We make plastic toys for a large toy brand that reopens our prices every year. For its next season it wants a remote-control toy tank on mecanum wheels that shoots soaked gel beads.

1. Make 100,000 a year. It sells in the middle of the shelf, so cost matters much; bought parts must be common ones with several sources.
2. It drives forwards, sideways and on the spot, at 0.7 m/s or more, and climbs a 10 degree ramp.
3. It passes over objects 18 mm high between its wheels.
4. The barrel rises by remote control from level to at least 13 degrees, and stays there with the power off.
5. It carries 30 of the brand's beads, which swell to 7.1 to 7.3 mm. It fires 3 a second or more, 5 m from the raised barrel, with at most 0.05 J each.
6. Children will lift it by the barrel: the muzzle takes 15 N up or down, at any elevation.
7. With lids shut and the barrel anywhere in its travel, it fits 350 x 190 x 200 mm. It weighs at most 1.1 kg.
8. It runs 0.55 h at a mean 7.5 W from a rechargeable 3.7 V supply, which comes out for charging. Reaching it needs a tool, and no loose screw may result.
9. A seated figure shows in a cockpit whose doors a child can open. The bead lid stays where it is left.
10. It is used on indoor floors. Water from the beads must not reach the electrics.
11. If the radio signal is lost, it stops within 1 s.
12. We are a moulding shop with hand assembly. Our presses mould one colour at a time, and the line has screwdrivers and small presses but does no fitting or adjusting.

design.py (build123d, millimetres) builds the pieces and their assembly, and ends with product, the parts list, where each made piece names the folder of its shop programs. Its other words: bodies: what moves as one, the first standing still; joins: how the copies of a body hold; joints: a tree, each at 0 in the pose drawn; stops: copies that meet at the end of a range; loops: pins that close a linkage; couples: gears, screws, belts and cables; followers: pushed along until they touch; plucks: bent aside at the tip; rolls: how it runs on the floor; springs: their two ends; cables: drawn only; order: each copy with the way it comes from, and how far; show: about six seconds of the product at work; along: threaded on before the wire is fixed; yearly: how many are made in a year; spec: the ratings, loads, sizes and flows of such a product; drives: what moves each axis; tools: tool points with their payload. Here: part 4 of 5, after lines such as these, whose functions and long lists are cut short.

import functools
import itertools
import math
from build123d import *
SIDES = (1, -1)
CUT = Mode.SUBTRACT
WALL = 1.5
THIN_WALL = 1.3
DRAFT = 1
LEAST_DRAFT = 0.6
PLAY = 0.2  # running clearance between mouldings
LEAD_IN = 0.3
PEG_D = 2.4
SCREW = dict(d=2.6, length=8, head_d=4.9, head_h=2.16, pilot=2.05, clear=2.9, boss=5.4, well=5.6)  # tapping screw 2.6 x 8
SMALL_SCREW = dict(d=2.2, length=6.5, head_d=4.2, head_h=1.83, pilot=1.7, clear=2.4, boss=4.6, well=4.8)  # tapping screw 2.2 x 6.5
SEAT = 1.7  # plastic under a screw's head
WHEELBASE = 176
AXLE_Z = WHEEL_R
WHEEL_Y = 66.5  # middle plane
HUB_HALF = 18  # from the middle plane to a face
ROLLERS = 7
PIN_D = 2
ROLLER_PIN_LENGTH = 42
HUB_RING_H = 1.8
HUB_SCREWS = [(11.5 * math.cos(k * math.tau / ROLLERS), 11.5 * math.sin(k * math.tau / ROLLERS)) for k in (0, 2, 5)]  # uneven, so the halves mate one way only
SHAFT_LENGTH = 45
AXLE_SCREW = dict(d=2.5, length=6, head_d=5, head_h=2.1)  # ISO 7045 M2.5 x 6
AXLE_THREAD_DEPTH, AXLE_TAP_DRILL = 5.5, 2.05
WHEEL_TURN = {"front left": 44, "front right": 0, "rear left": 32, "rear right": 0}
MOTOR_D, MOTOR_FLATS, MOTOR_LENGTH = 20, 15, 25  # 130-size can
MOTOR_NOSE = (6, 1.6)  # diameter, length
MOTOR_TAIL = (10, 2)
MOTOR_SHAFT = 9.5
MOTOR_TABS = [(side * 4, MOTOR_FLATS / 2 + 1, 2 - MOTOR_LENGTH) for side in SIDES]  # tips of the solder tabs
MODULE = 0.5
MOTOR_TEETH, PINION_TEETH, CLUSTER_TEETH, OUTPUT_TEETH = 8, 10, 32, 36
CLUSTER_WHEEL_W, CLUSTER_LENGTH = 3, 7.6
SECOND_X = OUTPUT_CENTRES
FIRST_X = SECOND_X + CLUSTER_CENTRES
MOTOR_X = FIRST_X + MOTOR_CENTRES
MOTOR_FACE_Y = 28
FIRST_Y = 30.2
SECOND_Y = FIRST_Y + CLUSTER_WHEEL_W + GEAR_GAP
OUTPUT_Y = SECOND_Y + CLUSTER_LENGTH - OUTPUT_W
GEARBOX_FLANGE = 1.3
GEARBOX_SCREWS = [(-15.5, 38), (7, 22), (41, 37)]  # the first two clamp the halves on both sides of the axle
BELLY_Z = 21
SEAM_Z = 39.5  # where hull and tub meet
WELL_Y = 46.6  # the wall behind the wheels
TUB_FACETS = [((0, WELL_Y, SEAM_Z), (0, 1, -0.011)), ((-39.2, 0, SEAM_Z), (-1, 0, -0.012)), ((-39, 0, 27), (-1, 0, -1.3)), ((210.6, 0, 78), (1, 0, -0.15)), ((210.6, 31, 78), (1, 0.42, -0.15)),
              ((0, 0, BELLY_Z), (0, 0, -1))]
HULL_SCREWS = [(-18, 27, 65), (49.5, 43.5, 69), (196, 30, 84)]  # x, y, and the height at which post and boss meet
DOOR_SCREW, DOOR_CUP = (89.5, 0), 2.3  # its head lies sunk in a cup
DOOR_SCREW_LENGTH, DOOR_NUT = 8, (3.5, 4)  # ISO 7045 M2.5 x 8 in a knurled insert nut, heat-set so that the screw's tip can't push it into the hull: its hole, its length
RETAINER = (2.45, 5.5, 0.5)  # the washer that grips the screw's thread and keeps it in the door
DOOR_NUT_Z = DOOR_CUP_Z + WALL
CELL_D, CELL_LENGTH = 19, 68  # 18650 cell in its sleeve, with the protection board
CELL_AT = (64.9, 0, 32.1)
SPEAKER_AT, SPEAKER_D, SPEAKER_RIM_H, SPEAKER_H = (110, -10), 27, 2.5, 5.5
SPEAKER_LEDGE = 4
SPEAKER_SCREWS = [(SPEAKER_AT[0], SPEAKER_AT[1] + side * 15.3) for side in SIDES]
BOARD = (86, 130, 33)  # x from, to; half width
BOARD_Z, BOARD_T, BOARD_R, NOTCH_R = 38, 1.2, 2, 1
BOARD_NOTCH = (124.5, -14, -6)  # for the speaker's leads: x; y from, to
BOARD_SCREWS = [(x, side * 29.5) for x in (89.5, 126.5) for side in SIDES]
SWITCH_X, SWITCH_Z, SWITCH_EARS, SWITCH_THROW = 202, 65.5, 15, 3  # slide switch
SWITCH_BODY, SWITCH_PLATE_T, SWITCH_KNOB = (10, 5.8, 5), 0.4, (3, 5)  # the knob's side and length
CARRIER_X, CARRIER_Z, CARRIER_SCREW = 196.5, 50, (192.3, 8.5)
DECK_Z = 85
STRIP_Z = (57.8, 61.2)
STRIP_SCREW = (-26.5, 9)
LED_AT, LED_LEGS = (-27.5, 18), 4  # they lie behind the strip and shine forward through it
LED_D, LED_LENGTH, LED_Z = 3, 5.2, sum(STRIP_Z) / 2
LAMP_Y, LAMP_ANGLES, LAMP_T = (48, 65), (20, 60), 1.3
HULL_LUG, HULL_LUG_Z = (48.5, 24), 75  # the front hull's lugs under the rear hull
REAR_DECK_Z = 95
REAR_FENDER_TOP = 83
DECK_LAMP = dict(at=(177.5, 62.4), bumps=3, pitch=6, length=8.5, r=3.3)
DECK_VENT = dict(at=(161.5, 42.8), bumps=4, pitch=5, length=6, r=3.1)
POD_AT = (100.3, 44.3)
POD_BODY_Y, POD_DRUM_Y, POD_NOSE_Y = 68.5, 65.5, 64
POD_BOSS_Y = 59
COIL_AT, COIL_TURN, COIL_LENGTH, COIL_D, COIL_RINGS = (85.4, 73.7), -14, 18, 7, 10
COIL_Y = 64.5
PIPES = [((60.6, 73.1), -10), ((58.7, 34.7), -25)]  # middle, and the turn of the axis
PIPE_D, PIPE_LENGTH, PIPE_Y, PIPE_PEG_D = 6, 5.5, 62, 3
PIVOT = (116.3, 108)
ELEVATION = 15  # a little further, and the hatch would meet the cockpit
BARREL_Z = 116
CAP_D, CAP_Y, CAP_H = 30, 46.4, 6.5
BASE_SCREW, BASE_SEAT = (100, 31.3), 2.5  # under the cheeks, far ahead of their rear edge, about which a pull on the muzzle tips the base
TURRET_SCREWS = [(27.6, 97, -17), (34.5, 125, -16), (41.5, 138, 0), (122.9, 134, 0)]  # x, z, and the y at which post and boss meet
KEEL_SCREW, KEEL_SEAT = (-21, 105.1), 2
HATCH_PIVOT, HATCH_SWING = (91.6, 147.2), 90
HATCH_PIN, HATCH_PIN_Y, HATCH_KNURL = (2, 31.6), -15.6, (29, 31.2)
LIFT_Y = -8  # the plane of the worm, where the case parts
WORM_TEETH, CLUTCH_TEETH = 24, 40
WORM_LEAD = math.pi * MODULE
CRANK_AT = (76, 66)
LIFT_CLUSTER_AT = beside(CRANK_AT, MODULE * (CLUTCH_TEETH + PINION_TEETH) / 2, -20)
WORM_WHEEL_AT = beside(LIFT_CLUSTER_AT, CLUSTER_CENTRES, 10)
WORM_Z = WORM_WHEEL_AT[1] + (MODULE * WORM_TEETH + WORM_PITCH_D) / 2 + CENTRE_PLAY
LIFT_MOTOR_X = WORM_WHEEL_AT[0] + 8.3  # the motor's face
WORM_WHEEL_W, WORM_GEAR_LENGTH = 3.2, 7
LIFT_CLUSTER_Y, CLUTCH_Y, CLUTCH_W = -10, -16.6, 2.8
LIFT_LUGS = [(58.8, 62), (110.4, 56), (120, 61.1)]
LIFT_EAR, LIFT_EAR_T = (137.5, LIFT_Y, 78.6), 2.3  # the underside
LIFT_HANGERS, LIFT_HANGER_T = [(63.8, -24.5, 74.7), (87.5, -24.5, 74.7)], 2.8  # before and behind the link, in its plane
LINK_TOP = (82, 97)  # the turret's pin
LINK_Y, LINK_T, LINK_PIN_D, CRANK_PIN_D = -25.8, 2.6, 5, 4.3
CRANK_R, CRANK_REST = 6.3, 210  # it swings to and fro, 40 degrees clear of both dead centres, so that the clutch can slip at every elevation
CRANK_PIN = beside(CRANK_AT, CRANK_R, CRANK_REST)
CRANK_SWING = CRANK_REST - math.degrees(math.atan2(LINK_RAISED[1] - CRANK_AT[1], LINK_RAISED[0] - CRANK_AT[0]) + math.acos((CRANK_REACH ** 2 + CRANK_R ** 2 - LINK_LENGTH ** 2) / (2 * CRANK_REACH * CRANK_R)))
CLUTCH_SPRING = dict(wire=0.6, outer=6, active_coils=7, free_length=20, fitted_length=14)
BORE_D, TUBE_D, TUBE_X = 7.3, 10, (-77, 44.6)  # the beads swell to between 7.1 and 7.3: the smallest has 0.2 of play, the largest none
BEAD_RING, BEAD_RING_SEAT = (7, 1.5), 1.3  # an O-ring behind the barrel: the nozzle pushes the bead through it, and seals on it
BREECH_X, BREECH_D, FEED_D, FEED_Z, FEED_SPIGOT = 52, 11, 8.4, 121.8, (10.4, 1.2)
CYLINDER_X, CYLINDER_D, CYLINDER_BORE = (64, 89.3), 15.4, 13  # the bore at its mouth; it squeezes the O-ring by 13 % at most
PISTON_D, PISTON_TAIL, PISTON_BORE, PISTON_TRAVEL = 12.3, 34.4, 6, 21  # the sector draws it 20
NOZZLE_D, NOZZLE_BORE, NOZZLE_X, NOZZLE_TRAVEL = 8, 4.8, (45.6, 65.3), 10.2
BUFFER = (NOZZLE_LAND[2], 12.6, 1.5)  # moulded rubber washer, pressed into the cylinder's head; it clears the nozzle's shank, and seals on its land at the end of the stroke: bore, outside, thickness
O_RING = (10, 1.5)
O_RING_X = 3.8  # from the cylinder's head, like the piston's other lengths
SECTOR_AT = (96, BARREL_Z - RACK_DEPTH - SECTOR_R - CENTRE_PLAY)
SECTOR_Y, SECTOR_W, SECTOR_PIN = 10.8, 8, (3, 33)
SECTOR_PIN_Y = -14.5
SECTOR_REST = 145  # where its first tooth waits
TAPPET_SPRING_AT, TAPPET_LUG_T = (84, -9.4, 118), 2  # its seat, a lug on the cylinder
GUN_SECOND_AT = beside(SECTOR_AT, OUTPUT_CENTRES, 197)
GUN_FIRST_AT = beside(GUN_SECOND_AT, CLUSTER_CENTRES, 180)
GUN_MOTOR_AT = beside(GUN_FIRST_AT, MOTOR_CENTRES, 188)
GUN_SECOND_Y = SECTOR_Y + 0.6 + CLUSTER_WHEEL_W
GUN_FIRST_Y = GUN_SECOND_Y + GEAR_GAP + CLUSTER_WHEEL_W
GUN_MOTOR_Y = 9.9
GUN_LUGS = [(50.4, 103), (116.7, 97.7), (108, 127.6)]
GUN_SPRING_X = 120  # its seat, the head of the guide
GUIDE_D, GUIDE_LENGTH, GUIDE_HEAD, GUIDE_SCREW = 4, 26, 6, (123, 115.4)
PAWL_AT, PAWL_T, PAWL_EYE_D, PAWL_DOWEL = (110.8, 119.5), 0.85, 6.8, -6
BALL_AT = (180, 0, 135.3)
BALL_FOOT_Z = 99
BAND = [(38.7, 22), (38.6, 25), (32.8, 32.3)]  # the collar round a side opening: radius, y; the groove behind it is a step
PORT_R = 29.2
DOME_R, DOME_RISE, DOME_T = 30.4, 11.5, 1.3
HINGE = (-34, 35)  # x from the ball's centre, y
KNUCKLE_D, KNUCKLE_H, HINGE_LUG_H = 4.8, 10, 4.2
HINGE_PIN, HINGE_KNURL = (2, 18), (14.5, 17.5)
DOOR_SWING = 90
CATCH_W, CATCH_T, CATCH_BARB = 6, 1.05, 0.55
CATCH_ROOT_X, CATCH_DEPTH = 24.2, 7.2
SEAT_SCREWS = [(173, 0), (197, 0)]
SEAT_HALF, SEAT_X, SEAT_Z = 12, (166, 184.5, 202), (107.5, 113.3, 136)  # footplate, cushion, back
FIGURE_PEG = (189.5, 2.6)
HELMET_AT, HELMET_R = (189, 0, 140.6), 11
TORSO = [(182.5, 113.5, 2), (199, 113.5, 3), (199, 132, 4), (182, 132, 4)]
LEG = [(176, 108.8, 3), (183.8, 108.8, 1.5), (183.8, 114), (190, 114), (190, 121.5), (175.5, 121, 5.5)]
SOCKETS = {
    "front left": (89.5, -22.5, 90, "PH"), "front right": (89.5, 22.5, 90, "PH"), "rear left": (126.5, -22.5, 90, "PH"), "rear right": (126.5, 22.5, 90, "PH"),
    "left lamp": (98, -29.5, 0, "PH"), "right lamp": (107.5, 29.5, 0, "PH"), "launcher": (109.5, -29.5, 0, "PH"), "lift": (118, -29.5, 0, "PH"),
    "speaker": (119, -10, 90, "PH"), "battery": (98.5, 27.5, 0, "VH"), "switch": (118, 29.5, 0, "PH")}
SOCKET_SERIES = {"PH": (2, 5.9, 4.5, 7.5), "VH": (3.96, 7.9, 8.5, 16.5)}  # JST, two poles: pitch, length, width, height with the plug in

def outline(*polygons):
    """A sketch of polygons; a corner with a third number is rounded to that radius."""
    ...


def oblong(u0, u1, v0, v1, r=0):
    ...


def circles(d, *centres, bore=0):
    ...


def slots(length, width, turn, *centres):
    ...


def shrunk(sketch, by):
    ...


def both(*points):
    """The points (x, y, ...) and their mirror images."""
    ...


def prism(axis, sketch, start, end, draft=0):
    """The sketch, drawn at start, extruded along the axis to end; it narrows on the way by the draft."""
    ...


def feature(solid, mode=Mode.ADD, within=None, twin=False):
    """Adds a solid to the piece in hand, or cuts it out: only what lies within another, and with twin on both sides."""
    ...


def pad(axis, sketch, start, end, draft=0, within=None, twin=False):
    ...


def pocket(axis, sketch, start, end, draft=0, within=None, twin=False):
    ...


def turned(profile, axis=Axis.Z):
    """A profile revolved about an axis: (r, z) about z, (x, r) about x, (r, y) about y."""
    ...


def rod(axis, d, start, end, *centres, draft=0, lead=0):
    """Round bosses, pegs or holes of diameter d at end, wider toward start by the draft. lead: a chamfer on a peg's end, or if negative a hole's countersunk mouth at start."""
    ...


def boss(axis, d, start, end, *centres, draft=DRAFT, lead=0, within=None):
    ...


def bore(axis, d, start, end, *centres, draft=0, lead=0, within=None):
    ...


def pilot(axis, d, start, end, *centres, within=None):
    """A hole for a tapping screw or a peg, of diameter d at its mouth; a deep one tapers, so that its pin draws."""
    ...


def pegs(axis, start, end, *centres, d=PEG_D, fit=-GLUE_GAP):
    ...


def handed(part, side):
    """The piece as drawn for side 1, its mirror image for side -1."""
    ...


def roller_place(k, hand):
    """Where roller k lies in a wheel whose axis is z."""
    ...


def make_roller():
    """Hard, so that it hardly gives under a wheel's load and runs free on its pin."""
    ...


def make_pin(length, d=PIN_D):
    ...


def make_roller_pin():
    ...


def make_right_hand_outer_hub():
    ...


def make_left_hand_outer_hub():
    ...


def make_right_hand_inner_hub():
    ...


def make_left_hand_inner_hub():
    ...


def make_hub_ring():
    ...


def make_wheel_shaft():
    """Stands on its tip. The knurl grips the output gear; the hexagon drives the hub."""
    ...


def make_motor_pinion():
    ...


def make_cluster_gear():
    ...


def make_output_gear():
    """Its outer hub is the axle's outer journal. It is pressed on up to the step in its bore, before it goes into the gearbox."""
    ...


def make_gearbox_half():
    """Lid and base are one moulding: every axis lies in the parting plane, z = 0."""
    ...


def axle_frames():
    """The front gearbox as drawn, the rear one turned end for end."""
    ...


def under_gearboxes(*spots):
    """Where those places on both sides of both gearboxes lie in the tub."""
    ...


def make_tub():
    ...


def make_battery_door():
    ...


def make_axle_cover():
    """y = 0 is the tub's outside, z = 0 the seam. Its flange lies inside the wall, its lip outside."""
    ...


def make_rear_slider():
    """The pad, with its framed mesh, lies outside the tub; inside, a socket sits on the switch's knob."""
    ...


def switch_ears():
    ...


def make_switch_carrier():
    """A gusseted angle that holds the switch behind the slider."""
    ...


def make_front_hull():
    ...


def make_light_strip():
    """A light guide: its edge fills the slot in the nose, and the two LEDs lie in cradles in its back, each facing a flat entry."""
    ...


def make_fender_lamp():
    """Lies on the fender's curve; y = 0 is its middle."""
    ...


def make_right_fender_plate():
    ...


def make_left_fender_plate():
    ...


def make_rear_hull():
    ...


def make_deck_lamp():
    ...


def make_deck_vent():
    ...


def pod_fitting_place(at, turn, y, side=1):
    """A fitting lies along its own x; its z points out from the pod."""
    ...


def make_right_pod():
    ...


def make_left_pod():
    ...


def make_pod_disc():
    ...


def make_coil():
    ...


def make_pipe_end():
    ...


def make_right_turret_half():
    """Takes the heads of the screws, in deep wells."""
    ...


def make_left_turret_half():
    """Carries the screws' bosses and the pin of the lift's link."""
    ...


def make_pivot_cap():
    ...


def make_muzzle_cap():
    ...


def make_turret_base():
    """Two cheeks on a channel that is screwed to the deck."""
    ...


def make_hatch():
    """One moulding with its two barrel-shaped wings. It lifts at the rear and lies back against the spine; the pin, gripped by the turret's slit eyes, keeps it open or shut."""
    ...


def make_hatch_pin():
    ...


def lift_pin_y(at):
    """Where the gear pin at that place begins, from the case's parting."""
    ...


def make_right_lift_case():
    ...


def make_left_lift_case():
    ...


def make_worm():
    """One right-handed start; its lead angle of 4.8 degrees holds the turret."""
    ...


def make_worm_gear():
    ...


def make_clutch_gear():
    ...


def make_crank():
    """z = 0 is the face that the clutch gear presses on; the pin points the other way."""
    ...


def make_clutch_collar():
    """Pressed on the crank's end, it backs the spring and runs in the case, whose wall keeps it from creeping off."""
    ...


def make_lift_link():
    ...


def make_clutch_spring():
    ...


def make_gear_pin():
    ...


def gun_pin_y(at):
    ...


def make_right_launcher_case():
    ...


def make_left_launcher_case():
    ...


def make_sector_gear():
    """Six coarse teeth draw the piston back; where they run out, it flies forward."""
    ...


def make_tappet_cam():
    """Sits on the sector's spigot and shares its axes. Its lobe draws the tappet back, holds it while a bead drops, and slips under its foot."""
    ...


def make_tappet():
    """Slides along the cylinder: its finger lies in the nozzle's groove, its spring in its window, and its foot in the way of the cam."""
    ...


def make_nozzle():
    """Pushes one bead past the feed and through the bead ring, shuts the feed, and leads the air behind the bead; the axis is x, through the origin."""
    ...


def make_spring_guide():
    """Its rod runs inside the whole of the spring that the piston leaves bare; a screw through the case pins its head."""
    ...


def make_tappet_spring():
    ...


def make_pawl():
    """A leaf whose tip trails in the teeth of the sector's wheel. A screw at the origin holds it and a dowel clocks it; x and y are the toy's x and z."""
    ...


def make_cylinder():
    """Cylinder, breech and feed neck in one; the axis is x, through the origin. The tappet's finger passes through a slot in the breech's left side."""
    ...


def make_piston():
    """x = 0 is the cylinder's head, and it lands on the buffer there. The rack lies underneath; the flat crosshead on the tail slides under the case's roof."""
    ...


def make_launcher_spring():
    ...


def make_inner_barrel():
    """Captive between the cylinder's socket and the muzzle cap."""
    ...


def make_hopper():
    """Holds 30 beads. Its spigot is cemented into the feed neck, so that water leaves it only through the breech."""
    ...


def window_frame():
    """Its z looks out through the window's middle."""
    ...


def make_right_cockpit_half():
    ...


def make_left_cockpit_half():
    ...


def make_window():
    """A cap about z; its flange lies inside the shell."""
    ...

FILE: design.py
def make_door():
    """Its rim lies on z = 0, the knuckle toward -x. The catch is a hairpin spring under a window, through which the mould forms it."""
    lift = HINGE[1] - BAND[-1][1] - 0.1
    r, arm, crest = DOME_R - 1, PORT_R - PLAY, PORT_R + CATCH_BARB
    root, bend = CATCH_ROOT_X, CATCH_ROOT_X + 0.3
    catch = outline([(root, 4.3), (bend, -CATCH_DEPTH, 1.4), (bend + 3.2, -CATCH_DEPTH, 1.4), (arm - 0.25, -3.8), (crest, -2.3), (crest, -2), (arm, -THIN_WALL), (arm - CATCH_T + 0.1, -THIN_WALL),
                     (bend + CATCH_T + 1.2, CATCH_T - CATCH_DEPTH, 0.5), (bend + CATCH_T, CATCH_T - CATCH_DEPTH, 0.5), (root + CATCH_T, 4.1)])
    with BuildPart() as door:
        with BuildSketch(Plane.XZ):
            with BuildLine():
                outside = TangentArc((0, DOME_RISE), (r, DOME_T), tangent=(1, 0))
                inside = TangentArc((0, DOME_RISE - DOME_T), (r - 0.7, 0), tangent=(1, 0))
                Polyline(outside @ 1, (DOME_R, DOME_T), (DOME_R, 0), inside @ 1)
                Line(inside @ 0, outside @ 0)
            make_face()
        revolve(axis=Axis.Z)
        pad("z", oblong(HINGE[0], 1.4 - DOME_R, 0.2 - KNUCKLE_H / 2, KNUCKLE_H / 2 - 0.2), 0, lift + 1, DRAFT)
        pad("z", circles(2 * DOME_R - 0.2, bore=2 * r - 1.6) & oblong(-40, 0, -14, 14), 0.8, lift + 1.5, 2 * DRAFT)  # spreads the hinge's load along the rim
        feature(rod("y", KNUCKLE_D, -KNUCKLE_H / 2, KNUCKLE_H / 2, (HINGE[0], lift)))
        pad("z", oblong(HINGE[0] - 3.8, HINGE[0], 0.4 - KNUCKLE_H / 2, KNUCKLE_H / 2 - 0.4), lift, lift + 2)  # heel
        bore("y", HINGE_PIN[0] + 0.15, -KNUCKLE_H, KNUCKLE_H, (HINGE[0], lift))
        pad("z", outline([(r - 2, -9.5), (DOME_R + 4.5, -5.5, 4), (DOME_R + 4.5, 5.5, 4), (r - 2, 9.5)]) - circles(2 * r), 0, DOME_T)  # finger tab
        pocket("z", oblong(root + CATCH_T - 0.1, crest + 0.6, -CATCH_W / 2 - 0.4, CATCH_W / 2 + 0.4), 6, -1, LEAST_DRAFT)
        pad("z", oblong(root - 5, crest + 5, -CATCH_W / 2 - 0.1, CATCH_W / 2 + 0.1), 6, -CATCH_DEPTH - 1, LEAST_DRAFT, within=prism("y", catch, -CATCH_W, CATCH_W))
    return door.part


def make_seat():
    """Its two bosses pass through the ball's floor, so that their screws clamp the ball to the deck."""
    front, cushion, back = SEAT_X
    floor = BALL_FOOT_Z + WALL + 0.14
    with BuildPart() as seat:
        pad("z", oblong(front, back, -SEAT_HALF, SEAT_HALF, 4), floor, SEAT_Z[0], DRAFT)
        pad("z", oblong(cushion, back, -SEAT_HALF, SEAT_HALF, 4), floor, SEAT_Z[1], 1.2)
        pocket("z", oblong(front + THIN_WALL, back - THIN_WALL, THIN_WALL - SEAT_HALF, SEAT_HALF - THIN_WALL, 2.5), floor, SEAT_Z[0] - THIN_WALL, DRAFT)
        pocket("z", oblong(cushion + THIN_WALL, back - THIN_WALL, THIN_WALL - SEAT_HALF, SEAT_HALF - THIN_WALL, 2.5), floor, SEAT_Z[1] - THIN_WALL, 1.2)
        with BuildPart(mode=Mode.PRIVATE) as rest:  # back and arms
            pad("z", oblong(cushion + 2, back - 0.35, 0.35 - SEAT_HALF, SEAT_HALF - 0.35, 3.7), SEAT_Z[1], SEAT_Z[2], 0.7)
            pocket("z", oblong(cushion - 5, back - 1.8, 1.8 - SEAT_HALF, SEAT_HALF - 1.8, 2.3), SEAT_Z[2], SEAT_Z[1], 0.7)
            pocket("y", outline([(cushion, 110), (cushion + 3, 110), (cushion + 4.5, 117.5, 2), (195.5, 118.5, 3), (197.5, SEAT_Z[2] + 1), (cushion, SEAT_Z[2] + 1)]), -20, 20)
        add(rest.part)
        for spot, top in zip(SEAT_SCREWS, SEAT_Z):
            boss("z", SCREW["boss"], top - 1, BALL_FOOT_Z + 0.15, spot, lead=LEAD_IN)
            pilot("z", SCREW["pilot"], BALL_FOOT_Z + 0.15, top - 1.2, spot)
        bore("z", PEG_D, SEAT_Z[1], SEAT_Z[1] - 2, *both(FIGURE_PEG), lead=LEAD_IN)
    return seat.part


@functools.cache
def astronaut_half():
    x, _, z = HELMET_AT

    def rounded(corners, width, r, inset=0.0):
        with BuildPart() as limb:
            pad("y", shrunk(outline(corners), inset), 0, width - inset, DRAFT)
            if not inset:
                fillet(limb.edges().group_by(Axis.Y)[-1], r)
        return limb.part

    with BuildPart() as figure:
        with Locations(HELMET_AT):
            Sphere(HELMET_R, rotation=(90, 0, 0))
        with Locations((x - 4.3, 0, z - 1.2)):  # visor
            Sphere(7.8, rotation=(90, 0, 0))
        split(bisect_by=Plane.XZ, keep=Keep.BOTTOM)
        add([rounded(TORSO, 7.3, 1.7), rounded(LEG, 6.3, 1.2)])
        pad("y", slots(11.5, 5, 55, (190.5, 123.5)), 6, 9.3, 15)  # arm
        boss("y", 7, 8, HELMET_R + 0.5, (x + 1, z), draft=10, lead=0.4)  # earphone
        pocket("y", slots(1.8, 0.6, 0, *((x + 1 + way * 1.3, z + 1.3 * k) for way in SIDES for k in (-1, 0, 1))), HELMET_R + 0.5, HELMET_R + 0.2)
        pegs("z", SEAT_Z[1] + 1, SEAT_Z[1] - 2.4, FIGURE_PEG)
        with Locations(HELMET_AT):
            Sphere(HELMET_R - WALL, rotation=(90, 0, 0), mode=CUT)
        add([rounded(TORSO, 7.3, 0, 1.9), prism("y", shrunk(outline([p[:2] for p in LEG]), 2.2), 0, 4.4, DRAFT)], mode=CUT)
    return figure.part


def make_right_astronaut_half():
    return astronaut_half()


def make_left_astronaut_half():
    return handed(astronaut_half(), -1)


# ---------------------------------------------------------------- board and bought parts


def make_main_board():
    with BuildPart() as board:
        pad("z", oblong(BOARD[0], BOARD[1], -BOARD[2], BOARD[2], BOARD_R), 0, BOARD_T)
        pocket("z", oblong(BOARD_NOTCH[0], BOARD[1] + 2, *BOARD_NOTCH[1:], NOTCH_R), 0, BOARD_T)
        bore("z", SMALL_SCREW["clear"], 0, BOARD_T, *BOARD_SCREWS)
    return board.part


def make_motor_can():
    with BuildPart() as can:
        with BuildSketch():
            Circle(MOTOR_D / 2)
            Rectangle(MOTOR_D, MOTOR_FLATS, mode=Mode.INTERSECT)
        extrude(amount=-MOTOR_LENGTH)
        boss("z", MOTOR_NOSE[0], 0, MOTOR_NOSE[1], draft=0)
        boss("z", MOTOR_TAIL[0], -MOTOR_LENGTH, -MOTOR_LENGTH - MOTOR_TAIL[1], draft=0)
        for x, y, z in MOTOR_TABS:
            pad("y", oblong(x - 0.9, x + 0.9, z - 0.2, z + 0.2), MOTOR_FLATS / 2, y)
        pad("y", slots(4, 2.2, 0, (0, MOTOR_TABS[0][2])), MOTOR_FLATS / 2, MOTOR_TABS[0][1])  # the 100 nF capacitor between the tabs
        bore("z", PIN_D + 0.04, MOTOR_NOSE[1], -MOTOR_LENGTH)
    return can.part


def make_motor_rotor():
    with BuildPart() as rotor:
        boss("z", PIN_D, 0.1 - MOTOR_LENGTH, MOTOR_SHAFT, draft=0, lead=0.2)
    return rotor.part


def make_tapping_screw(screw):
    d, length, r, h = screw["d"], screw["length"], screw["head_d"] / 2, screw["head_h"]
    with BuildPart() as part:
        add(turned([(0, -length), (d / 10, -length), (d / 2, 0.8 * d - length), (d / 2, 0), (r, 0), (r, h * 0.55), (r * 0.67, h), (0, h)]))
        pocket("z", oblong(-r / 2, r / 2, -0.3, 0.3) + oblong(-0.3, 0.3, -r / 2, r / 2), h, h / 2)
    return part.part


def make_machine_screw(length):
    d, r, h = AXLE_SCREW["d"], AXLE_SCREW["head_d"] / 2, AXLE_SCREW["head_h"]
    with BuildPart() as part:
        add(turned([(0, -length), (d / 2, -length), (d / 2, 0), (r, 0), (r, h * 0.55), (r * 0.67, h), (0, h)]))
        pocket("z", oblong(-r / 2, r / 2, -0.3, 0.3) + oblong(-0.3, 0.3, -r / 2, r / 2), h, h / 2)
    return part.part


def make_door_nut():
    with BuildPart() as nut:
        extrude(circles(DOOR_NUT[0], bore=AXLE_SCREW["d"]), amount=-DOOR_NUT[1])
    return nut.part


WASHER = (3.2, 7, 0.5)  # ISO 7089 M3


def make_washer(sizes=WASHER):
    bore_d, d, thickness = sizes
    with BuildPart() as washer:
        extrude(circles(d, bore=bore_d), amount=thickness)
    return washer.part


def make_buffer():
    return make_washer(BUFFER)


def make_sector_pin():
    return make_pin(SECTOR_PIN[1], SECTOR_PIN[0])


def make_hinge_pin():
    return make_pin(HINGE_PIN[1], HINGE_PIN[0])


def make_o_ring(sizes):
    with BuildPart() as ring:
        Torus(sum(sizes) / 2, sizes[1] / 2)
    return ring.part

def make_led():
    with BuildPart() as led:
        add(turned([(0, 0), (1.9, 0), (1.9, 1), (LED_D / 2, 1), (LED_D / 2, LED_LENGTH, 1.4), (0, LED_LENGTH)]))
        for way in SIDES:
            pad("z", oblong(way * 1.25 - 0.25, way * 1.25 + 0.25, -0.25, 0.25), 0, -LED_LEGS)
    return led.part


def make_battery():
    with BuildPart() as pack:
        Cylinder(CELL_D / 2, CELL_LENGTH, rotation=(90, 0, 0))
        fillet(pack.edges().filter_by(GeomType.CIRCLE), 1)
    return pack.part


PLUG = (5.2, 20, 10.2)  # XT30 pair, mated
PLUG_AT = (79, 0, BELLY_Z + WALL + PLUG[2] / 2)


def make_battery_plug():
    with BuildPart() as plug:
        Box(*PLUG)
        chamfer(plug.edges().filter_by(Axis.Y).group_by(Axis.Z)[-1], 1.5)  # the key
    return plug.part


def make_speaker():
    with BuildPart() as speaker:
        add(turned([(0, 0.8), (SPEAKER_D / 2 - 2, 0.8), (SPEAKER_D / 2 - 2, 0), (SPEAKER_D / 2, 0), (SPEAKER_D / 2, SPEAKER_RIM_H), (SPEAKER_D / 2 - 2, SPEAKER_RIM_H), (7, SPEAKER_RIM_H + 0.8), (7, SPEAKER_H), (0, SPEAKER_H)]))
    return speaker.part


def make_switch_body():
    length, width, height = SWITCH_BODY
    with BuildPart() as switch:
        pad("z", oblong(-SWITCH_EARS / 2 - 2.3, SWITCH_EARS / 2 + 2.3, -width / 2, width / 2), 0, SWITCH_PLATE_T)
        pad("z", oblong(-length / 2, length / 2, -width / 2, width / 2), 0, height)
        with GridLocations(3, 1, 3, 1):
            pad("z", oblong(-0.25, 0.25, -0.8, 0.8), height, height + 2.5)
        pocket("z", oblong(-1.5 - SWITCH_THROW / 2, 1.5 + SWITCH_THROW / 2, -1.55, 1.55), 0, 2)
        bore("z", SMALL_SCREW["clear"], 0, 1, *((way * SWITCH_EARS / 2, 0) for way in SIDES))
    return switch.part


def make_switch_knob():
    half, length = SWITCH_KNOB[0] / 2, SWITCH_KNOB[1]
    with BuildPart() as knob:
        pad("z", oblong(-half, half, -half, half), 1.95, -length)
    return knob.part


def make_socket(series):
    _, length, width, height = SOCKET_SERIES[series]
    with BuildPart() as socket:
        pad("z", oblong(-length / 2, length / 2, -width / 2, width / 2), 0, height - 1.5)
        pad("z", oblong(0.6 - length / 2, length / 2 - 0.6, 0.6 - width / 2, width / 2 - 0.6), 0, height)
        pocket("z", oblong(-0.5, 0.5, width / 2 - 0.5, width / 2), 2, height)  # the key
    return socket.part


# ---------------------------------------------------------------- where things stand

UP, DOWN, AHEAD, BACK = (0, 0, 1), (0, 0, -1), (-1, 0, 0), (1, 0, 0)
WHEELS = {"front left": (0, -1), "front right": (0, 1), "rear left": (1, -1), "rear right": (1, 1)}  # axle, side


def facing(origin, way, x_dir=None):
    """A place whose z points that way."""
    return Plane(origin, x_dir=x_dir or ((0, 1, 0) if way[0] else BACK), z_dir=way).location


def sideways(at, y, side, x_dir=None):
    """A place at (x, z) whose z points to that side of the toy."""
    return facing((at[0], y, at[1]), (0, side, 0), x_dir)


def meshed(place, teeth, mate, mate_teeth):
    """A gear's place, turned so that its teeth fall into the gaps of its mate."""
    def phase(gear, other, count):
        toward = Plane(gear).to_local_coords(other.position)
        return math.atan2(toward.Y, toward.X) / math.tau * count

    sense = Plane(place).z_dir.dot(Plane(mate).z_dir)
    return place * Rot(0, 0, (phase(place, mate, teeth) + sense * phase(mate, place, mate_teeth) - 0.5) % 1 * 360 / teeth)


def hand_of(wheel):
    """Like hands stand on a diagonal; the top rollers point to the toy's middle."""
    axle, side = WHEELS[wheel]
    return side * (2 * axle - 1)


def wheel_place(wheel):
    axle, side = WHEELS[wheel]
    return sideways((axle * WHEELBASE, AXLE_Z), side * WHEEL_Y, side) * Rot(0, 0, WHEEL_TURN[wheel])


def drive_train(wheel):
    """The places of one wheel's gears, pins and motor."""
    axle, side = WHEELS[wheel]

    def at(x, y, x_dir=None):
        return sideways((x + axle * (WHEELBASE - 2 * x), AXLE_Z), side * y, side, x_dir)

    output = at(0, OUTPUT_Y)
    second = meshed(at(SECOND_X, SECOND_Y), PINION_TEETH, output, OUTPUT_TEETH)
    first = meshed(at(FIRST_X, FIRST_Y), PINION_TEETH, second, CLUSTER_TEETH)
    return dict(output=output, second=second, first=first, pinion=meshed(at(MOTOR_X, FIRST_Y), MOTOR_TEETH, first, CLUSTER_TEETH),
                motor=at(MOTOR_X, MOTOR_FACE_Y, (-side, 0, 0)), pins=[at(x, MOTOR_FACE_Y) for x in (FIRST_X, SECOND_X)])


def launcher_train():
    output = sideways(SECTOR_AT, SECTOR_Y, -1) * Rot(0, 0, SECTOR_REST)
    second = meshed(sideways(GUN_SECOND_AT, GUN_SECOND_Y, -1), PINION_TEETH, output, OUTPUT_TEETH)
    first = meshed(sideways(GUN_FIRST_AT, GUN_FIRST_Y, -1), PINION_TEETH, second, CLUSTER_TEETH)
    return dict(output=output, second=second, first=first, pinion=meshed(sideways(GUN_MOTOR_AT, GUN_FIRST_Y - CLUSTER_WHEEL_W - 0.1, 1), MOTOR_TEETH, first, CLUSTER_TEETH),
                motor=sideways(GUN_MOTOR_AT, GUN_MOTOR_Y, 1, AHEAD), pins=[sideways(at, gun_pin_y(at), 1) for at in (GUN_FIRST_AT, GUN_SECOND_AT)])


def lift_train():
    crank = sideways(CRANK_AT, CLUTCH_Y, 1) * Rot(0, 0, -CRANK_REST)
    cluster = meshed(sideways(LIFT_CLUSTER_AT, LIFT_CLUSTER_Y, -1), PINION_TEETH, crank, CLUTCH_TEETH)
    wheel = meshed(sideways(WORM_WHEEL_AT, LIFT_Y + WORM_WHEEL_W / 2, -1), PINION_TEETH, cluster, CLUSTER_TEETH)
    motor = facing((LIFT_MOTOR_X, LIFT_Y, WORM_Z), AHEAD)
    worm = motor * Pos(0, 0, MOTOR_NOSE[1] + 0.3)
    first_tooth = math.atan2(Plane(wheel).x_dir.X, Plane(wheel).x_dir.Z) * MODULE * WORM_TEETH / 2  # along the pitch circle, from the top
    worm *= Rot(0, 0, 90 - 360 * (worm.position.X - WORM_WHEEL_AT[0] - first_tooth) / WORM_LEAD)
    return dict(crank=crank, cluster=cluster, wheel=wheel, worm=worm, motor=motor, pins=[sideways(at, LIFT_Y + lift_pin_y(at), 1) for at in (WORM_WHEEL_AT, LIFT_CLUSTER_AT)])


TRAINS = {wheel: drive_train(wheel) for wheel in WHEELS} | {"launcher": launcher_train()}
LIFT = lift_train()
MOTORS = {name: train["motor"] for name, train in (TRAINS | {"lift": LIFT}).items()}
SWITCH_PLACE = facing((SWITCH_X, 0, SWITCH_Z), AHEAD, DOWN)
COVER_PLACE = Pos(0, WELL_Y, SEAM_Z) * Rot(math.degrees(math.atan(TUB_FACETS[0][1][2])), 0, 0)  # leans with the tub's wall
SPEAKER_Z = BELLY_Z + WALL + SPEAKER_LEDGE
WASHERS = [*(facing((x, y, SPEAKER_Z + SPEAKER_RIM_H), UP) for x, y in SPEAKER_SCREWS), sideways(LINK_TOP, LINK_Y + LINK_T + PLAY, 1)]
SCREWS = {
    "gearboxes": [facing((x, y, AXLE_Z + GEARBOX_FLANGE), UP) for x, y in under_gearboxes(*GEARBOX_SCREWS)],
    "hull": [facing((x, y, z - SEAT), DOWN) for x, y, z in both(*HULL_SCREWS)],
    "lugs": [facing((x, y, HULL_LUG_Z - SEAT), DOWN) for x, y in both(HULL_LUG)],
    "lift": [facing(at, DOWN) for at in (*LIFT_HANGERS, LIFT_EAR)],
    "base": [facing((x, y, DECK_Z - BASE_SEAT), DOWN) for x, y in both(BASE_SCREW)],
    "seat": [facing((x, y, BALL_FOOT_Z - WALL), DOWN) for x, y in SEAT_SCREWS],
    "pods": [sideways(POD_AT, side * (POD_BOSS_Y + SEAT), side) for side in SIDES],
    "turret": [sideways((x, z), y + SEAT, 1) for x, z, y in TURRET_SCREWS]}
SMALL_SCREWS = {
    **{wheel: [wheel_place(wheel) * Rot(180, 0, 0) * Pos(x, y, SEAT + 0.6) for x, y in HUB_SCREWS] for wheel in WHEELS},
    "board": [facing((x, y, BOARD_Z + BOARD_T), UP) for x, y in BOARD_SCREWS],
    "speaker": [washer * Pos(0, 0, WASHER[2]) for washer in WASHERS[:2]],
    "switch": [facing((SWITCH_X, *ear), BACK) for ear in switch_ears()],
    "carrier": [facing((x, y, CARRIER_Z + SEAT), UP) for x, y in both(CARRIER_SCREW)],
    "pawl": [sideways(PAWL_AT, SECTOR_Y - SEAT, -1)],
    "guide": [sideways(GUIDE_SCREW, GUIDE_HEAD / 2 + 0.15 + SEAT, 1)],
    "strip": [facing((x, y, STRIP_Z[1] - 0.1 - SEAT), DOWN) for x, y in both(STRIP_SCREW)],
    "lift": [sideways(at, LIFT_Y + SEAT, 1) for at in LIFT_LUGS],
    "launcher": [sideways(at, SEAT, 1) for at in GUN_LUGS],
    "link": [WASHERS[2] * Pos(0, 0, WASHER[2])],
    "keel": [sideways(KEEL_SCREW, KEEL_SEAT, 1)]}
DOORS = [facing((BALL_AT[0], side * (BAND[-1][1] + 0.1), BALL_AT[2]), (0, side, 0)) for side in SIDES]
LEDS = [facing((x, y, LED_Z), AHEAD) for x, y in both(LED_AT)]


def socket_place(name):
    x, y, turn, _ = SOCKETS[name]
    return Pos(x, y, BOARD_Z + BOARD_T) * Rot(0, 0, turn)


def copies_of(piece, places):
    return [place * piece for place in places]


def with_hand(hand):
    return [wheel_place(wheel) for wheel in WHEELS if hand_of(wheel) == hand]


if __name__ == "__main__":
    rollers = [wheel_place(wheel) * roller_place(k, hand_of(wheel)) for wheel in WHEELS for k in range(ROLLERS)]
    barrel_axis = Pos(0, 0, BARREL_Z)
    assembly = Compound(children=[
        make_tub(),  # Tub-1
        make_battery_door(),  # Battery door-1
        facing((*DOOR_SCREW, BELLY_Z + DOOR_CUP), DOWN) * make_machine_screw(DOOR_SCREW_LENGTH),  # Door screw-1
        Pos(*DOOR_SCREW, BELLY_Z + WALL + DOOR_CUP) * make_washer(RETAINER),  # Retaining washer-1
        Pos(*DOOR_SCREW, DOOR_NUT_Z + DOOR_NUT[1]) * make_door_nut(),  # Door nut-1
        *copies_of(make_axle_cover(), [Pos(WHEELBASE, 0, 0) * Rot(0, 0, turn) * COVER_PLACE for turn in (0, 180)]),  # Axle cover
        make_rear_slider(),  # Rear slider-1
        make_switch_carrier(),  # Switch carrier-1
        make_front_hull(),  # Front hull-1
        make_rear_hull(),  # Rear hull-1
        make_light_strip(),  # Light strip-1
        *copies_of(make_fender_lamp(), [Pos(0, side * sum(LAMP_Y) / 2, 0) for side in SIDES]),  # Fender lamp
        make_right_fender_plate(),  # Right fender plate-1
        make_left_fender_plate(),  # Left fender plate-1
        *copies_of(make_deck_lamp(), [Pos(x, y, REAR_FENDER_TOP) for x, y in both(DECK_LAMP["at"])]),  # Deck lamp
        *copies_of(make_deck_vent(), [Pos(x, y, REAR_DECK_Z) for x, y in both(DECK_VENT["at"])]),  # Deck vent
        make_right_pod(),  # Right pod-1
        make_left_pod(),  # Left pod-1
        *copies_of(make_pod_disc(), [sideways(POD_AT, side * POD_BODY_Y, side, (-side, 0, 0)) for side in SIDES]),  # Pod disc
        *copies_of(make_coil(), [pod_fitting_place(COIL_AT, COIL_TURN, COIL_Y, side) for side in SIDES]),  # Coil
        *copies_of(make_pipe_end(), [pod_fitting_place(at, turn, PIPE_Y, side) for side in SIDES for at, turn in PIPES]),  # Pipe end
        *copies_of(make_right_hand_outer_hub(), with_hand(1)),  # Right hand outer hub
        *copies_of(make_left_hand_outer_hub(), with_hand(-1)),  # Left hand outer hub
        *copies_of(make_right_hand_inner_hub(), [place * Rot(180, 0, 0) for place in with_hand(1)]),  # Right hand inner hub
        *copies_of(make_left_hand_inner_hub(), [place * Rot(180, 0, 0) for place in with_hand(-1)]),  # Left hand inner hub
        *copies_of(make_hub_ring(), [wheel_place(wheel) * Pos(0, 0, HUB_HALF + 0.2 - HUB_RING_H) for wheel in WHEELS]),  # Hub ring
        *copies_of(make_roller(), rollers),  # Roller
        *copies_of(make_roller_pin(), [place * Pos(0, 0, -ROLLER_PIN_LENGTH / 2) for place in rollers]),  # Roller pin
        *copies_of(make_wheel_shaft(), [wheel_place(wheel) * Pos(0, 0, -SEAT - SHAFT_LENGTH) for wheel in WHEELS]),  # Wheel shaft
        *copies_of(make_machine_screw(AXLE_SCREW["length"]), [wheel_place(wheel) for wheel in WHEELS]),  # Axle screw
        *copies_of(make_gearbox_half(), [frame * Rot(turn, 0, 0) for frame in axle_frames() for turn in (180, 0)]),  # Gearbox half
        *copies_of(make_output_gear(), [TRAINS[wheel]["output"] for wheel in WHEELS]),  # Output gear
        *copies_of(make_cluster_gear(), [*(train[stage] for train in TRAINS.values() for stage in ("first", "second")), LIFT["cluster"]]),  # Cluster gear
        *copies_of(make_gear_pin(), [pin for train in (*TRAINS.values(), LIFT) for pin in train["pins"]]),  # Gear pin
        *copies_of(make_motor_pinion(), [train["pinion"] for train in TRAINS.values()]),  # Motor pinion
        *copies_of(make_motor_can(), MOTORS.values()),  # Motor can
        *copies_of(make_motor_rotor(), MOTORS.values()),  # Motor rotor
        make_right_turret_half(),  # Right turret half-1
        make_left_turret_half(),  # Left turret half-1
        make_turret_base(),  # Turret base-1
        *copies_of(make_pivot_cap(), [sideways(PIVOT, side * CAP_Y, side) for side in SIDES]),  # Pivot cap
        make_muzzle_cap(),  # Muzzle cap-1
        make_hatch(),  # Hatch-1
        sideways(HATCH_PIVOT, HATCH_PIN_Y, 1) * make_hatch_pin(),  # Hatch pin-1
        Pos(0, LIFT_Y, 0) * make_right_lift_case(),  # Right lift case-1
        Pos(0, LIFT_Y, 0) * make_left_lift_case(),  # Left lift case-1
        LIFT["worm"] * make_worm(),  # Worm-1
        LIFT["wheel"] * make_worm_gear(),  # Worm gear-1
        LIFT["crank"] * make_clutch_gear(),  # Clutch gear-1
        LIFT["crank"] * make_crank(),  # Crank-1
        LIFT["crank"] * Pos(0, 0, CLUTCH_W) * make_clutch_spring(),  # Clutch spring-1
        LIFT["crank"] * Pos(0, 0, CLUTCH_W + CLUTCH_SPRING["fitted_length"]) * make_clutch_collar(),  # Clutch collar-1
        sideways(CRANK_PIN, LINK_Y, 1, (LINK_TOP[0] - CRANK_PIN[0], 0, LINK_TOP[1] - CRANK_PIN[1])) * make_lift_link(),  # Lift link-1
        make_right_launcher_case(),  # Right launcher case-1
        make_left_launcher_case(),  # Left launcher case-1
        TRAINS["launcher"]["output"] * make_sector_gear(),  # Sector gear-1
        sideways(SECTOR_AT, SECTOR_PIN_Y, 1) * make_sector_pin(),  # Sector pin-1
        sideways(PAWL_AT, SECTOR_Y, -1) * make_pawl(),  # Pawl-1
        barrel_axis * make_cylinder(),  # Cylinder-1
        barrel_axis * Pos(CYLINDER_X[0], 0, 0) * make_piston(),  # Piston-1
        facing((CYLINDER_X[0] + O_RING_X, 0, BARREL_Z), BACK) * make_o_ring(O_RING),  # O ring-1
        facing((TUBE_X[1] + BEAD_RING_SEAT / 2, 0, BARREL_Z), BACK) * make_o_ring(BEAD_RING),  # Bead ring-1
        barrel_axis * make_nozzle(),  # Nozzle-1
        make_tappet(),  # Tappet-1
        TRAINS["launcher"]["output"] * make_tappet_cam(),  # Tappet cam-1
        facing(TAPPET_SPRING_AT, AHEAD) * make_tappet_spring(),  # Tappet spring-1
        make_spring_guide(),  # Spring guide-1
        facing((CYLINDER_X[0], 0, BARREL_Z), BACK) * make_buffer(),  # Buffer-1
        facing((GUN_SPRING_X, 0, BARREL_Z), AHEAD) * make_launcher_spring(),  # Launcher spring-1
        facing((TUBE_X[0], 0, BARREL_Z), BACK) * make_inner_barrel(),  # Inner barrel-1
        make_hopper(),  # Hopper-1
        Pos(BALL_AT) * make_right_cockpit_half(),  # Right cockpit half-1
        Pos(BALL_AT) * make_left_cockpit_half(),  # Left cockpit half-1
        Pos(BALL_AT) * window_frame() * make_window(),  # Window-1
        *copies_of(make_door(), DOORS),  # Door
        *copies_of(make_hinge_pin(), [Pos(BALL_AT) * Pos(HINGE[0], side * HINGE[1], -HINGE_PIN[1] / 2) for side in SIDES]),  # Hinge pin
        make_seat(),  # Seat-1
        make_right_astronaut_half(),  # Right astronaut half-1
        make_left_astronaut_half(),  # Left astronaut half-1
        Pos(0, 0, BOARD_Z) * make_main_board(),  # Main board-1
        *copies_of(make_socket("PH"), [socket_place(name) for name in SOCKETS if SOCKETS[name][3] == "PH"]),  # PH socket
        *copies_of(make_socket("VH"), [socket_place(name) for name in SOCKETS if SOCKETS[name][3] == "VH"]),  # VH socket
        Pos(CELL_AT) * make_battery(),  # Battery-1
        Pos(PLUG_AT) * make_battery_plug(),  # Battery plug-1
        Pos(*SPEAKER_AT, SPEAKER_Z) * make_speaker(),  # Speaker-1
        SWITCH_PLACE * make_switch_body(),  # Switch body-1
        SWITCH_PLACE * Pos(-SWITCH_THROW / 2, 0, 0) * make_switch_knob(),  # Switch knob-1
        *copies_of(make_led(), LEDS),  # LED
        *copies_of(make_washer(), WASHERS),  # Washer
        *copies_of(make_tapping_screw(SCREW), [place for places in SCREWS.values() for place in places]),  # Screw
        *copies_of(make_tapping_screw(SMALL_SCREW), [place for places in SMALL_SCREWS.values() for place in places]),  # Small screw
    ])


# ---------------------------------------------------------------- the product

WHITE, GREY, BLUE, BLACK, ORANGE, SILVER, NATURAL = "#f1f1ee plastic", "#696b6d plastic", "#2f6db8 plastic", "#151517 plastic", "#f98e3a plastic", "chrome", "#ece8dc plastic"
ACETAL = "acetal (POM)"
MADE = [
    ("ABS", WHITE, ["Front hull", "Rear hull", "Right turret half", "Left turret half", "Turret base", "Right cockpit half", "Left cockpit half", "Seat", "Hopper"]),
    ("ABS", GREY, ["Tub", "Battery door", "Axle cover", "Right pod", "Left pod", "Inner barrel"]),
    ("ABS", BLUE, ["Rear slider", "Pod disc", "Hub ring", "Pivot cap", "Muzzle cap", "Hatch"]),
    ("ABS", BLACK, ["Right hand outer hub", "Left hand outer hub", "Right hand inner hub", "Left hand inner hub", "Gearbox half", "Right lift case", "Left lift case", "Right launcher case", "Left launcher case",
                    "Cylinder", "Spring guide", "Switch carrier"]),
    ("ABS", ORANGE, ["Right fender plate", "Left fender plate"]),
    ("ABS", SILVER, ["Fender lamp", "Deck lamp", "Deck vent", "Coil", "Pipe end"]),
    ("PC", "clear", ["Window", "Door"]),
    ("PC", "#54483c plastic", ["Light strip"]),
    ("PVC", "#efe6d8 plastic", ["Right astronaut half", "Left astronaut half"]),
    ("PP", BLUE, ["Roller"]),
    ("TPE rubber, 70 Shore A", "black rubber", ["Buffer"]),
    (ACETAL, NATURAL, ["Motor pinion", "Output gear", "Worm", "Clutch gear", "Crank", "Clutch collar", "Sector gear", "Piston", "Nozzle", "Tappet"]),
    ("PA6", NATURAL, ["Cluster gear", "Worm gear", "Lift link", "Tappet cam", "Pawl"]),
    ("cold-heading steel C10C", "zinc steel", ["Wheel shaft"]),
    ("stainless steel 304", "stainless steel", ["Roller pin", "Gear pin", "Sector pin", "Hinge pin", "Hatch pin"]),
    ("stainless steel 304", "stainless steel", ["Tappet spring", "Clutch spring", "Launcher spring"])]
MOTOR = "brushed DC motor, size 130, 3.7 V 2 W, with knurled shaft and 100 nF capacitor"
SWITCH = "slide switch, ears 15 apart, 6 V 0.5 A"
pieces = {name: {"folder": name.lower().replace(" ", "_"), "material": material, "finish": finish} for material, finish, names in MADE for name in names}
pieces["Pawl"]["flexible"] = True
pieces["Wheel shaft"]["threads"] = [{"male": False, "d": AXLE_SCREW["d"], "pitch": 0.45, "from": [0, 0, SHAFT_LENGTH], "to": [0, 0, SHAFT_LENGTH - AXLE_THREAD_DEPTH]}]
pieces |= {
    "Main board": {"folder": "main_board", "material": "FR4", "finish": "green plastic"},
    "Motor can": {"bought": MOTOR, "material": "steel", "finish": "zinc steel", "grams": 14},
    "Motor rotor": {"bought": MOTOR, "material": "steel", "finish": "steel", "grams": 0.9},
    "Battery": {"bought": "Li-ion battery pack 18650, 3.7 V 1200 mAh, with protection board and thermistor", "material": "steel", "finish": "#3f8fd8 plastic", "grams": 35},
    "Battery plug": {"bought": "XT30 connector pair, 2 poles, 15 A", "material": "PA6", "finish": "yellow plastic", "grams": 2},
    "Speaker": {"bought": "speaker 27 mm, 8 ohm 0.5 W", "material": "steel", "finish": "zinc steel", "grams": 5},
    "Switch body": {"bought": SWITCH, "material": "steel", "finish": "zinc steel", "grams": 1},
    "Switch knob": {"bought": SWITCH, "material": "PA6", "finish": "black plastic", "grams": 0.1},
    "PH socket": {"bought": "JST PH connector, 2 poles, header with plug", "material": "PA6", "finish": "white plastic", "grams": 0.2},
    "VH socket": {"bought": "JST VH connector, 2 poles, 10 A, header with plug", "material": "PA6", "finish": "white plastic", "grams": 1},
    "LED": {"bought": "LED 3"},
    "O ring": {"bought": "ORING 10x1.5", "material": "silicone rubber, 40 Shore A"},  # it drags with 1 N greased and 3 N dry, against 6 N of spring
    "Bead ring": {"bought": "ORING 7x1.5", "material": "silicone rubber, 40 Shore A"},
    "Washer": {"bought": "ISO7089 M3"},
    "Axle screw": {"bought": "ISO7045 M2.5x6", "finish": "blackened steel"},  # with a locking patch
    "Door screw": {"bought": "ISO7045 M2.5x8"},
    "Door nut": {"bought": "INSERT M2.5x4"},
    "Retaining washer": {"bought": "self-retaining washer for M2.5, 5.5 x 0.5", "material": "PA6", "finish": "white plastic", "grams": 0.01},
    "Screw": {"bought": "TAPPING 2.6x8"},
    "Small screw": {"bought": "TAPPING 2.2x6.5"}}


def numbered(piece, groups):
    """The names of a piece's copies, group by group."""
    count = itertools.count(1)
    return {group: [f"{piece}-{next(count)}" for _ in members] for group, members in groups.items()}


def one_each(piece, owners):
    return {owner: f"{piece}-{k + 1}" for k, owner in enumerate(owners)}


def xyz(place):
    return list(place.position)


def z_of(place):
    return list(Plane(place).z_dir)


RIGHT, LEFT = (0, 1, 0), (0, -1, 0)
SIDE_NAMES = {"right": 1, "left": -1}
screws, small_screws = numbered("Screw", SCREWS), numbered("Small screw", SMALL_SCREWS)
roller_copies, roller_pins = (numbered(piece, dict.fromkeys(WHEELS, range(ROLLERS))) for piece in ("Roller", "Roller pin"))
clusters = numbered("Cluster gear", dict.fromkeys(TRAINS, ("first", "second")) | {"lift": ("only",)})
gear_pins = numbered("Gear pin", {name: train["pins"] for name, train in (TRAINS | {"lift": LIFT}).items()})
cans, rotors = one_each("Motor can", MOTORS), one_each("Motor rotor", MOTORS)
pinions = one_each("Motor pinion", TRAINS) | {"lift": "Worm-1"}
outputs = one_each("Output gear", WHEELS) | {"launcher": "Sector gear-1"}
shafts, rings, axle_screws = (one_each(piece, WHEELS) for piece in ("Wheel shaft", "Hub ring", "Axle screw"))
outer_hubs, inner_hubs = ({wheel: copy for hand, word in ((1, "Right"), (-1, "Left")) for wheel, copy in one_each(f"{word} hand {half} hub", [w for w in WHEELS if hand_of(w) == hand]).items()}
                          for half in ("outer", "inner"))
sockets = {name: copy for series in SOCKET_SERIES for name, copy in one_each(f"{series} socket", [n for n in SOCKETS if SOCKETS[n][3] == series]).items()}

bodies = {
    "hull": ["Tub-1"],
    "turret": ["Left turret half-1", "Right turret half-1", "Pivot cap-1", "Pivot cap-2", "Muzzle cap-1", "Right launcher case-1", "Left launcher case-1", "Cylinder-1", "Buffer-1", "Bead ring-1", "Inner barrel-1",
               "Hopper-1", "Pawl-1", "Sector pin-1", "Launcher spring-1", "Spring guide-1", "Tappet spring-1", "Washer-3", cans["launcher"], *gear_pins["launcher"], *screws["turret"],
               *(screw for group in ("launcher", "link", "keel", "pawl", "guide") for screw in small_screws[group])],
    "launcher": ["Sector gear-1", "Tappet cam-1"]}
joints, couples = [], []


def hinge(name, on, copies, at, axis=RIGHT, **more):
    """Adds a body and the hinge of the same name that it turns on."""
    bodies.setdefault(name, copies)
    joints.append({"name": name, "type": "hinge", "on": on, "moves": name, "at": list(at), "axis": list(axis), **more})


def slide(name, on, copies, at, axis, travel, **more):
    bodies[name] = copies
    joints.append({"name": name, "type": "slide", "on": on, "moves": name, "at": list(at), "axis": list(axis), "range": [0, travel], **more})


def geared(follows, drive, ratio, follower, driver):
    couples.append({"follows": follows, "drive": drive, "ratio": ratio, "between": [follower, driver]})


for wheel in WHEELS:
    hinge(wheel, "hull", [outer_hubs[wheel], inner_hubs[wheel], rings[wheel], shafts[wheel], axle_screws[wheel], outputs[wheel], *roller_pins[wheel], *small_screws[wheel]], xyz(wheel_place(wheel)))
    for k, roller in enumerate(roller_copies[wheel]):
        place = wheel_place(wheel) * roller_place(k, hand_of(wheel))
        hinge(f"{wheel} roller {k + 1}", wheel, [roller], xyz(place), z_of(place))

hinge("turret", "hull", [], (PIVOT[0], 0, PIVOT[1]), range=[0, ELEVATION])
hinge("launcher", "turret", [], xyz(TRAINS["launcher"]["output"]))
for name, train in TRAINS.items():
    carrier, (first, second) = "turret" if name == "launcher" else "hull", clusters[name]
    hinge(f"{name} second gear", carrier, [second], xyz(train["second"]))
    hinge(f"{name} first gear", carrier, [first], xyz(train["first"]))
    hinge(f"{name} rotor", carrier, [rotors[name], pinions[name]], xyz(train["motor"]))
    geared(f"{name} second gear", name, -OUTPUT_TEETH / PINION_TEETH, second, outputs[name])
    geared(f"{name} first gear", f"{name} second gear", -CLUSTER_TEETH / PINION_TEETH, first, second)
    geared(f"{name} rotor", f"{name} first gear", -CLUSTER_TEETH / MOTOR_TEETH, pinions[name], first)

hinge("lift", "hull", ["Crank-1", "Clutch gear-1", "Clutch spring-1", "Clutch collar-1"], xyz(LIFT["crank"]), range=[0, round(CRANK_SWING, 1)])
hinge("link", "lift", ["Lift link-1"], (CRANK_PIN[0], LINK_Y + LINK_T / 2, CRANK_PIN[1]))
hinge("lift gear", "hull", clusters["lift"], xyz(LIFT["cluster"]))
hinge("worm gear", "hull", ["Worm gear-1"], xyz(LIFT["wheel"]))
hinge("lift rotor", "hull", [rotors["lift"], "Worm-1"], xyz(LIFT["motor"]), AHEAD)
geared("lift gear", "lift", -CLUTCH_TEETH / PINION_TEETH, clusters["lift"][0], "Clutch gear-1")
geared("worm gear", "lift gear", -CLUSTER_TEETH / PINION_TEETH, "Worm gear-1", clusters["lift"][0])
geared("lift rotor", "worm gear", WORM_TEETH, "Worm-1", "Worm gear-1")

slide("piston", "turret", ["Piston-1", "O ring-1"], (CYLINDER_X[0], 0, BARREL_Z), BACK, PISTON_TRAVEL)
slide("nozzle", "turret", ["Tappet-1", "Nozzle-1"], (BREECH_X, 0, BARREL_Z), BACK, NOZZLE_TRAVEL + PLAY)
hinge("hatch", "turret", ["Hatch-1", "Hatch pin-1"], (HATCH_PIVOT[0], 0, HATCH_PIVOT[1]), LEFT, range=[0, HATCH_SWING], holds_by=["Hatch pin-1", "Left turret half-1"])
slide("switch", "hull", ["Switch knob-1", "Rear slider-1"], (SWITCH_X, 0, SWITCH_Z), DOWN, SWITCH_THROW)
for k, (word, side) in enumerate(SIDE_NAMES.items()):
    hinge(f"{word} door", "hull", [f"Door-{k + 1}"], (BALL_AT[0] + HINGE[0], side * HINGE[1], BALL_AT[2]), (0, 0, side), range=[0, DOOR_SWING], holds_by=[f"Door-{k + 1}", f"{word.capitalize()} cockpit half-1"])

pressed = [*((pinions[name], rotors[name]) for name in MOTORS), *((shafts[wheel], outputs[wheel]) for wheel in WHEELS), ("Clutch collar-1", "Crank-1"), ("Tappet cam-1", "Sector gear-1"),
           (gear_pins["launcher"][0], "Right launcher case-1"), ("Buffer-1", "Cylinder-1"), ("Hatch pin-1", "Hatch-1"), ("Rear slider-1", "Switch knob-1"), ("Door nut-1", "Tub-1"),
           ("Gearbox half-2", "Gearbox half-1"), ("Gearbox half-4", "Gearbox half-3")]
cemented = [*((rings[wheel], outer_hubs[wheel]) for wheel in WHEELS), ("Hopper-1", "Cylinder-1"), ("Left astronaut half-1", "Right astronaut half-1"), ("Left cockpit half-1", "Right cockpit half-1"),
            ("Muzzle cap-1", "Left turret half-1")]  # on one half only, so that the turret still opens
for k, word in enumerate(("Right", "Left"), 1):
    pressed.append((f"Hinge pin-{k}", f"{word} cockpit half-1"))
    cemented += [(f"Fender lamp-{k}", "Front hull-1"), (f"{word} fender plate-1", "Front hull-1"), (f"Deck lamp-{k}", "Rear hull-1"), (f"Deck vent-{k}", "Rear hull-1"), (f"LED-{k}", "Light strip-1"),
                 (f"Pivot cap-{k}", f"{word} turret half-1"), (f"{word} astronaut half-1", "Seat-1"),
                 *((fitting, f"{word} pod-1") for fitting in (f"Pod disc-{k}", f"Coil-{k}", f"Pipe end-{2 * k - 1}", f"Pipe end-{2 * k}"))]
joins = [[*pair, "press"] for pair in pressed] + [[*pair, "glue"] for pair in cemented] + [[socket, "Main board-1", "solder"] for socket in sockets.values()]

# ---- Order of assembly


def put(copies, way=None, travel=30, **more):
    return {"put": [copies] if isinstance(copies, str) else list(copies), **({"from": list(way), "travel": travel} if way else {}), **more}


def group(name, *steps):
    return {"group": name, "steps": list(steps)}


def motor_group(name):
    return group(f"{name} motor", put([cans[name], rotors[name]]), put(pinions[name], z_of(MOTORS[name]), 12))


def gearbox_steps(axle, word):
    """Each output gear is pressed on its shaft on the bench; each gear is laid into the base on its own pin, rolling into mesh, and the lid is pressed on."""
    laid = []
    for wheel in (wheel for wheel in WHEELS if WHEELS[wheel][0] == axle):
        outward = (0, WHEELS[wheel][1], 0)
        yield motor_group(wheel)
        yield group(f"{wheel} axle", put(outputs[wheel]), put(shafts[wheel], outward, 30))
        for stage, gear, pin in zip(("first", "second"), clusters[wheel], gear_pins[wheel]):
            yield group(f"{wheel} {stage} gear", put(gear), put(pin, outward, 20))
        laid += [put(f"@{wheel} {unit}", UP, 25) for unit in ("axle", "first gear", "second gear", "motor")]
    yield group(f"{word} gearbox", put(f"Gearbox half-{2 * axle + 1}"), *laid, put(f"Gearbox half-{2 * axle + 2}", UP, 25))


def wheel_steps(wheel):
    outward = (0, WHEELS[wheel][1], 0)
    for k, (roller, pin) in enumerate(zip(roller_copies[wheel], roller_pins[wheel])):
        yield group(f"{wheel} roller {k + 1}", put(roller), put(pin, z_of(wheel_place(wheel) * roller_place(k, hand_of(wheel))), ROLLER_PIN_LENGTH))
    yield group(f"{wheel} wheel", put(inner_hubs[wheel]), put([f"@{wheel} roller {k + 1}" for k in range(ROLLERS)], outward, 45), put(outer_hubs[wheel], outward, 45),
                put(small_screws[wheel], (0, -outward[1], 0), 30), put(rings[wheel], outward, 10))


def pod_steps(k, word, side):
    outward = (0, side, 0)
    yield put(f"{word.capitalize()} pod-1", outward)
    yield put(screws["pods"][k - 1], outward, 25)
    for n, (at, turn) in enumerate(PIPES):
        yield put(f"Pipe end-{2 * k - 1 + n}", -Plane(pod_fitting_place(at, turn, PIPE_Y)).x_dir, 8)
    yield put([f"Pod disc-{k}", f"Coil-{k}"], outward, 15)


order = [
    *gearbox_steps(0, "front"), *gearbox_steps(1, "rear"), *(step for wheel in WHEELS for step in wheel_steps(wheel)),
    group("board", put("Main board-1"), put(sockets.values(), UP, 15)),
    motor_group("launcher"), motor_group("lift"),
    group("piston", put("Piston-1"), put("O ring-1", AHEAD, 10)),
    group("pump", put("Cylinder-1"), put("Nozzle-1", BACK, 50), put("Buffer-1", BACK, 30), put("@piston", BACK, 30)),
    group("spring", put("Spring guide-1"), put("Launcher spring-1", AHEAD, 30)),
    group("launcher", put("Right launcher case-1"), put([*gear_pins["launcher"], "Sector pin-1"], LEFT, 45),
          *(put(copy, LEFT, 45) for copy in (*clusters["launcher"], "Sector gear-1", "Pawl-1", *small_screws["pawl"], "@pump", "Tappet cam-1", "Tappet-1", "Tappet spring-1", "@launcher motor")),
          put("Left launcher case-1", LEFT, 40), put(small_screws["launcher"], RIGHT), put("@spring", BACK, 60), put(small_screws["guide"], RIGHT),
          put("Bead ring-1", AHEAD, 15), put("Inner barrel-1", AHEAD, 15), put("Hopper-1", UP, 15)),
    group("turret", put("Left turret half-1"), put("Lift link-1", RIGHT), put("Washer-3", RIGHT), put(small_screws["link"], RIGHT), put(["@launcher", "Turret base-1"], RIGHT, 60), put("Right turret half-1", RIGHT, 60),
          put([*screws["turret"], *small_screws["keel"]], RIGHT, 60), put("Muzzle cap-1", AHEAD, 20), put("Hatch-1", UP, 15), put("Hatch pin-1", RIGHT, 45), put("Pivot cap-1", RIGHT, 10), put("Pivot cap-2", LEFT, 10)),
    group("clutch", put("Crank-1"), put("Clutch gear-1", RIGHT), put("Clutch spring-1", RIGHT), put("Clutch collar-1", RIGHT, 10)),
    group("worm drive", put("Worm gear-1"), put("@lift motor", UP, 10)),
    group("lift", put("Left lift case-1"), put(gear_pins["lift"], RIGHT), put("@clutch", RIGHT), put(clusters["lift"], RIGHT), put("@worm drive", RIGHT), put("Right lift case-1", RIGHT), put(small_screws["lift"], RIGHT)),
    group("astronaut", put("Right astronaut half-1"), put("Left astronaut half-1", LEFT, 10)),
    group("seat", put("Seat-1"), put("@astronaut", UP, 30)),
    group("cockpit", put("Right cockpit half-1"), put("Window-1", LEFT, 40), put("@seat", LEFT, 40), put("Left cockpit half-1", LEFT, 40), *(put(f"Door-{k}", path=[[-0.7, 0, 0], [0, side * 15, 0]]) for k, side in enumerate(SIDES, 1)),
          put(["Hinge pin-1", "Hinge pin-2"], UP, 25)),
    group("lamp", put("Light strip-1"), put(["LED-1", "LED-2"], DOWN, 10)),
    group("nose", put("Front hull-1"), put("@lamp", path=[[20, 0, 0], [0, 0, -50]]), put(small_screws["strip"], DOWN, 40), put(["Fender lamp-1", "Fender lamp-2", "Right fender plate-1", "Left fender plate-1"], UP, 15)),
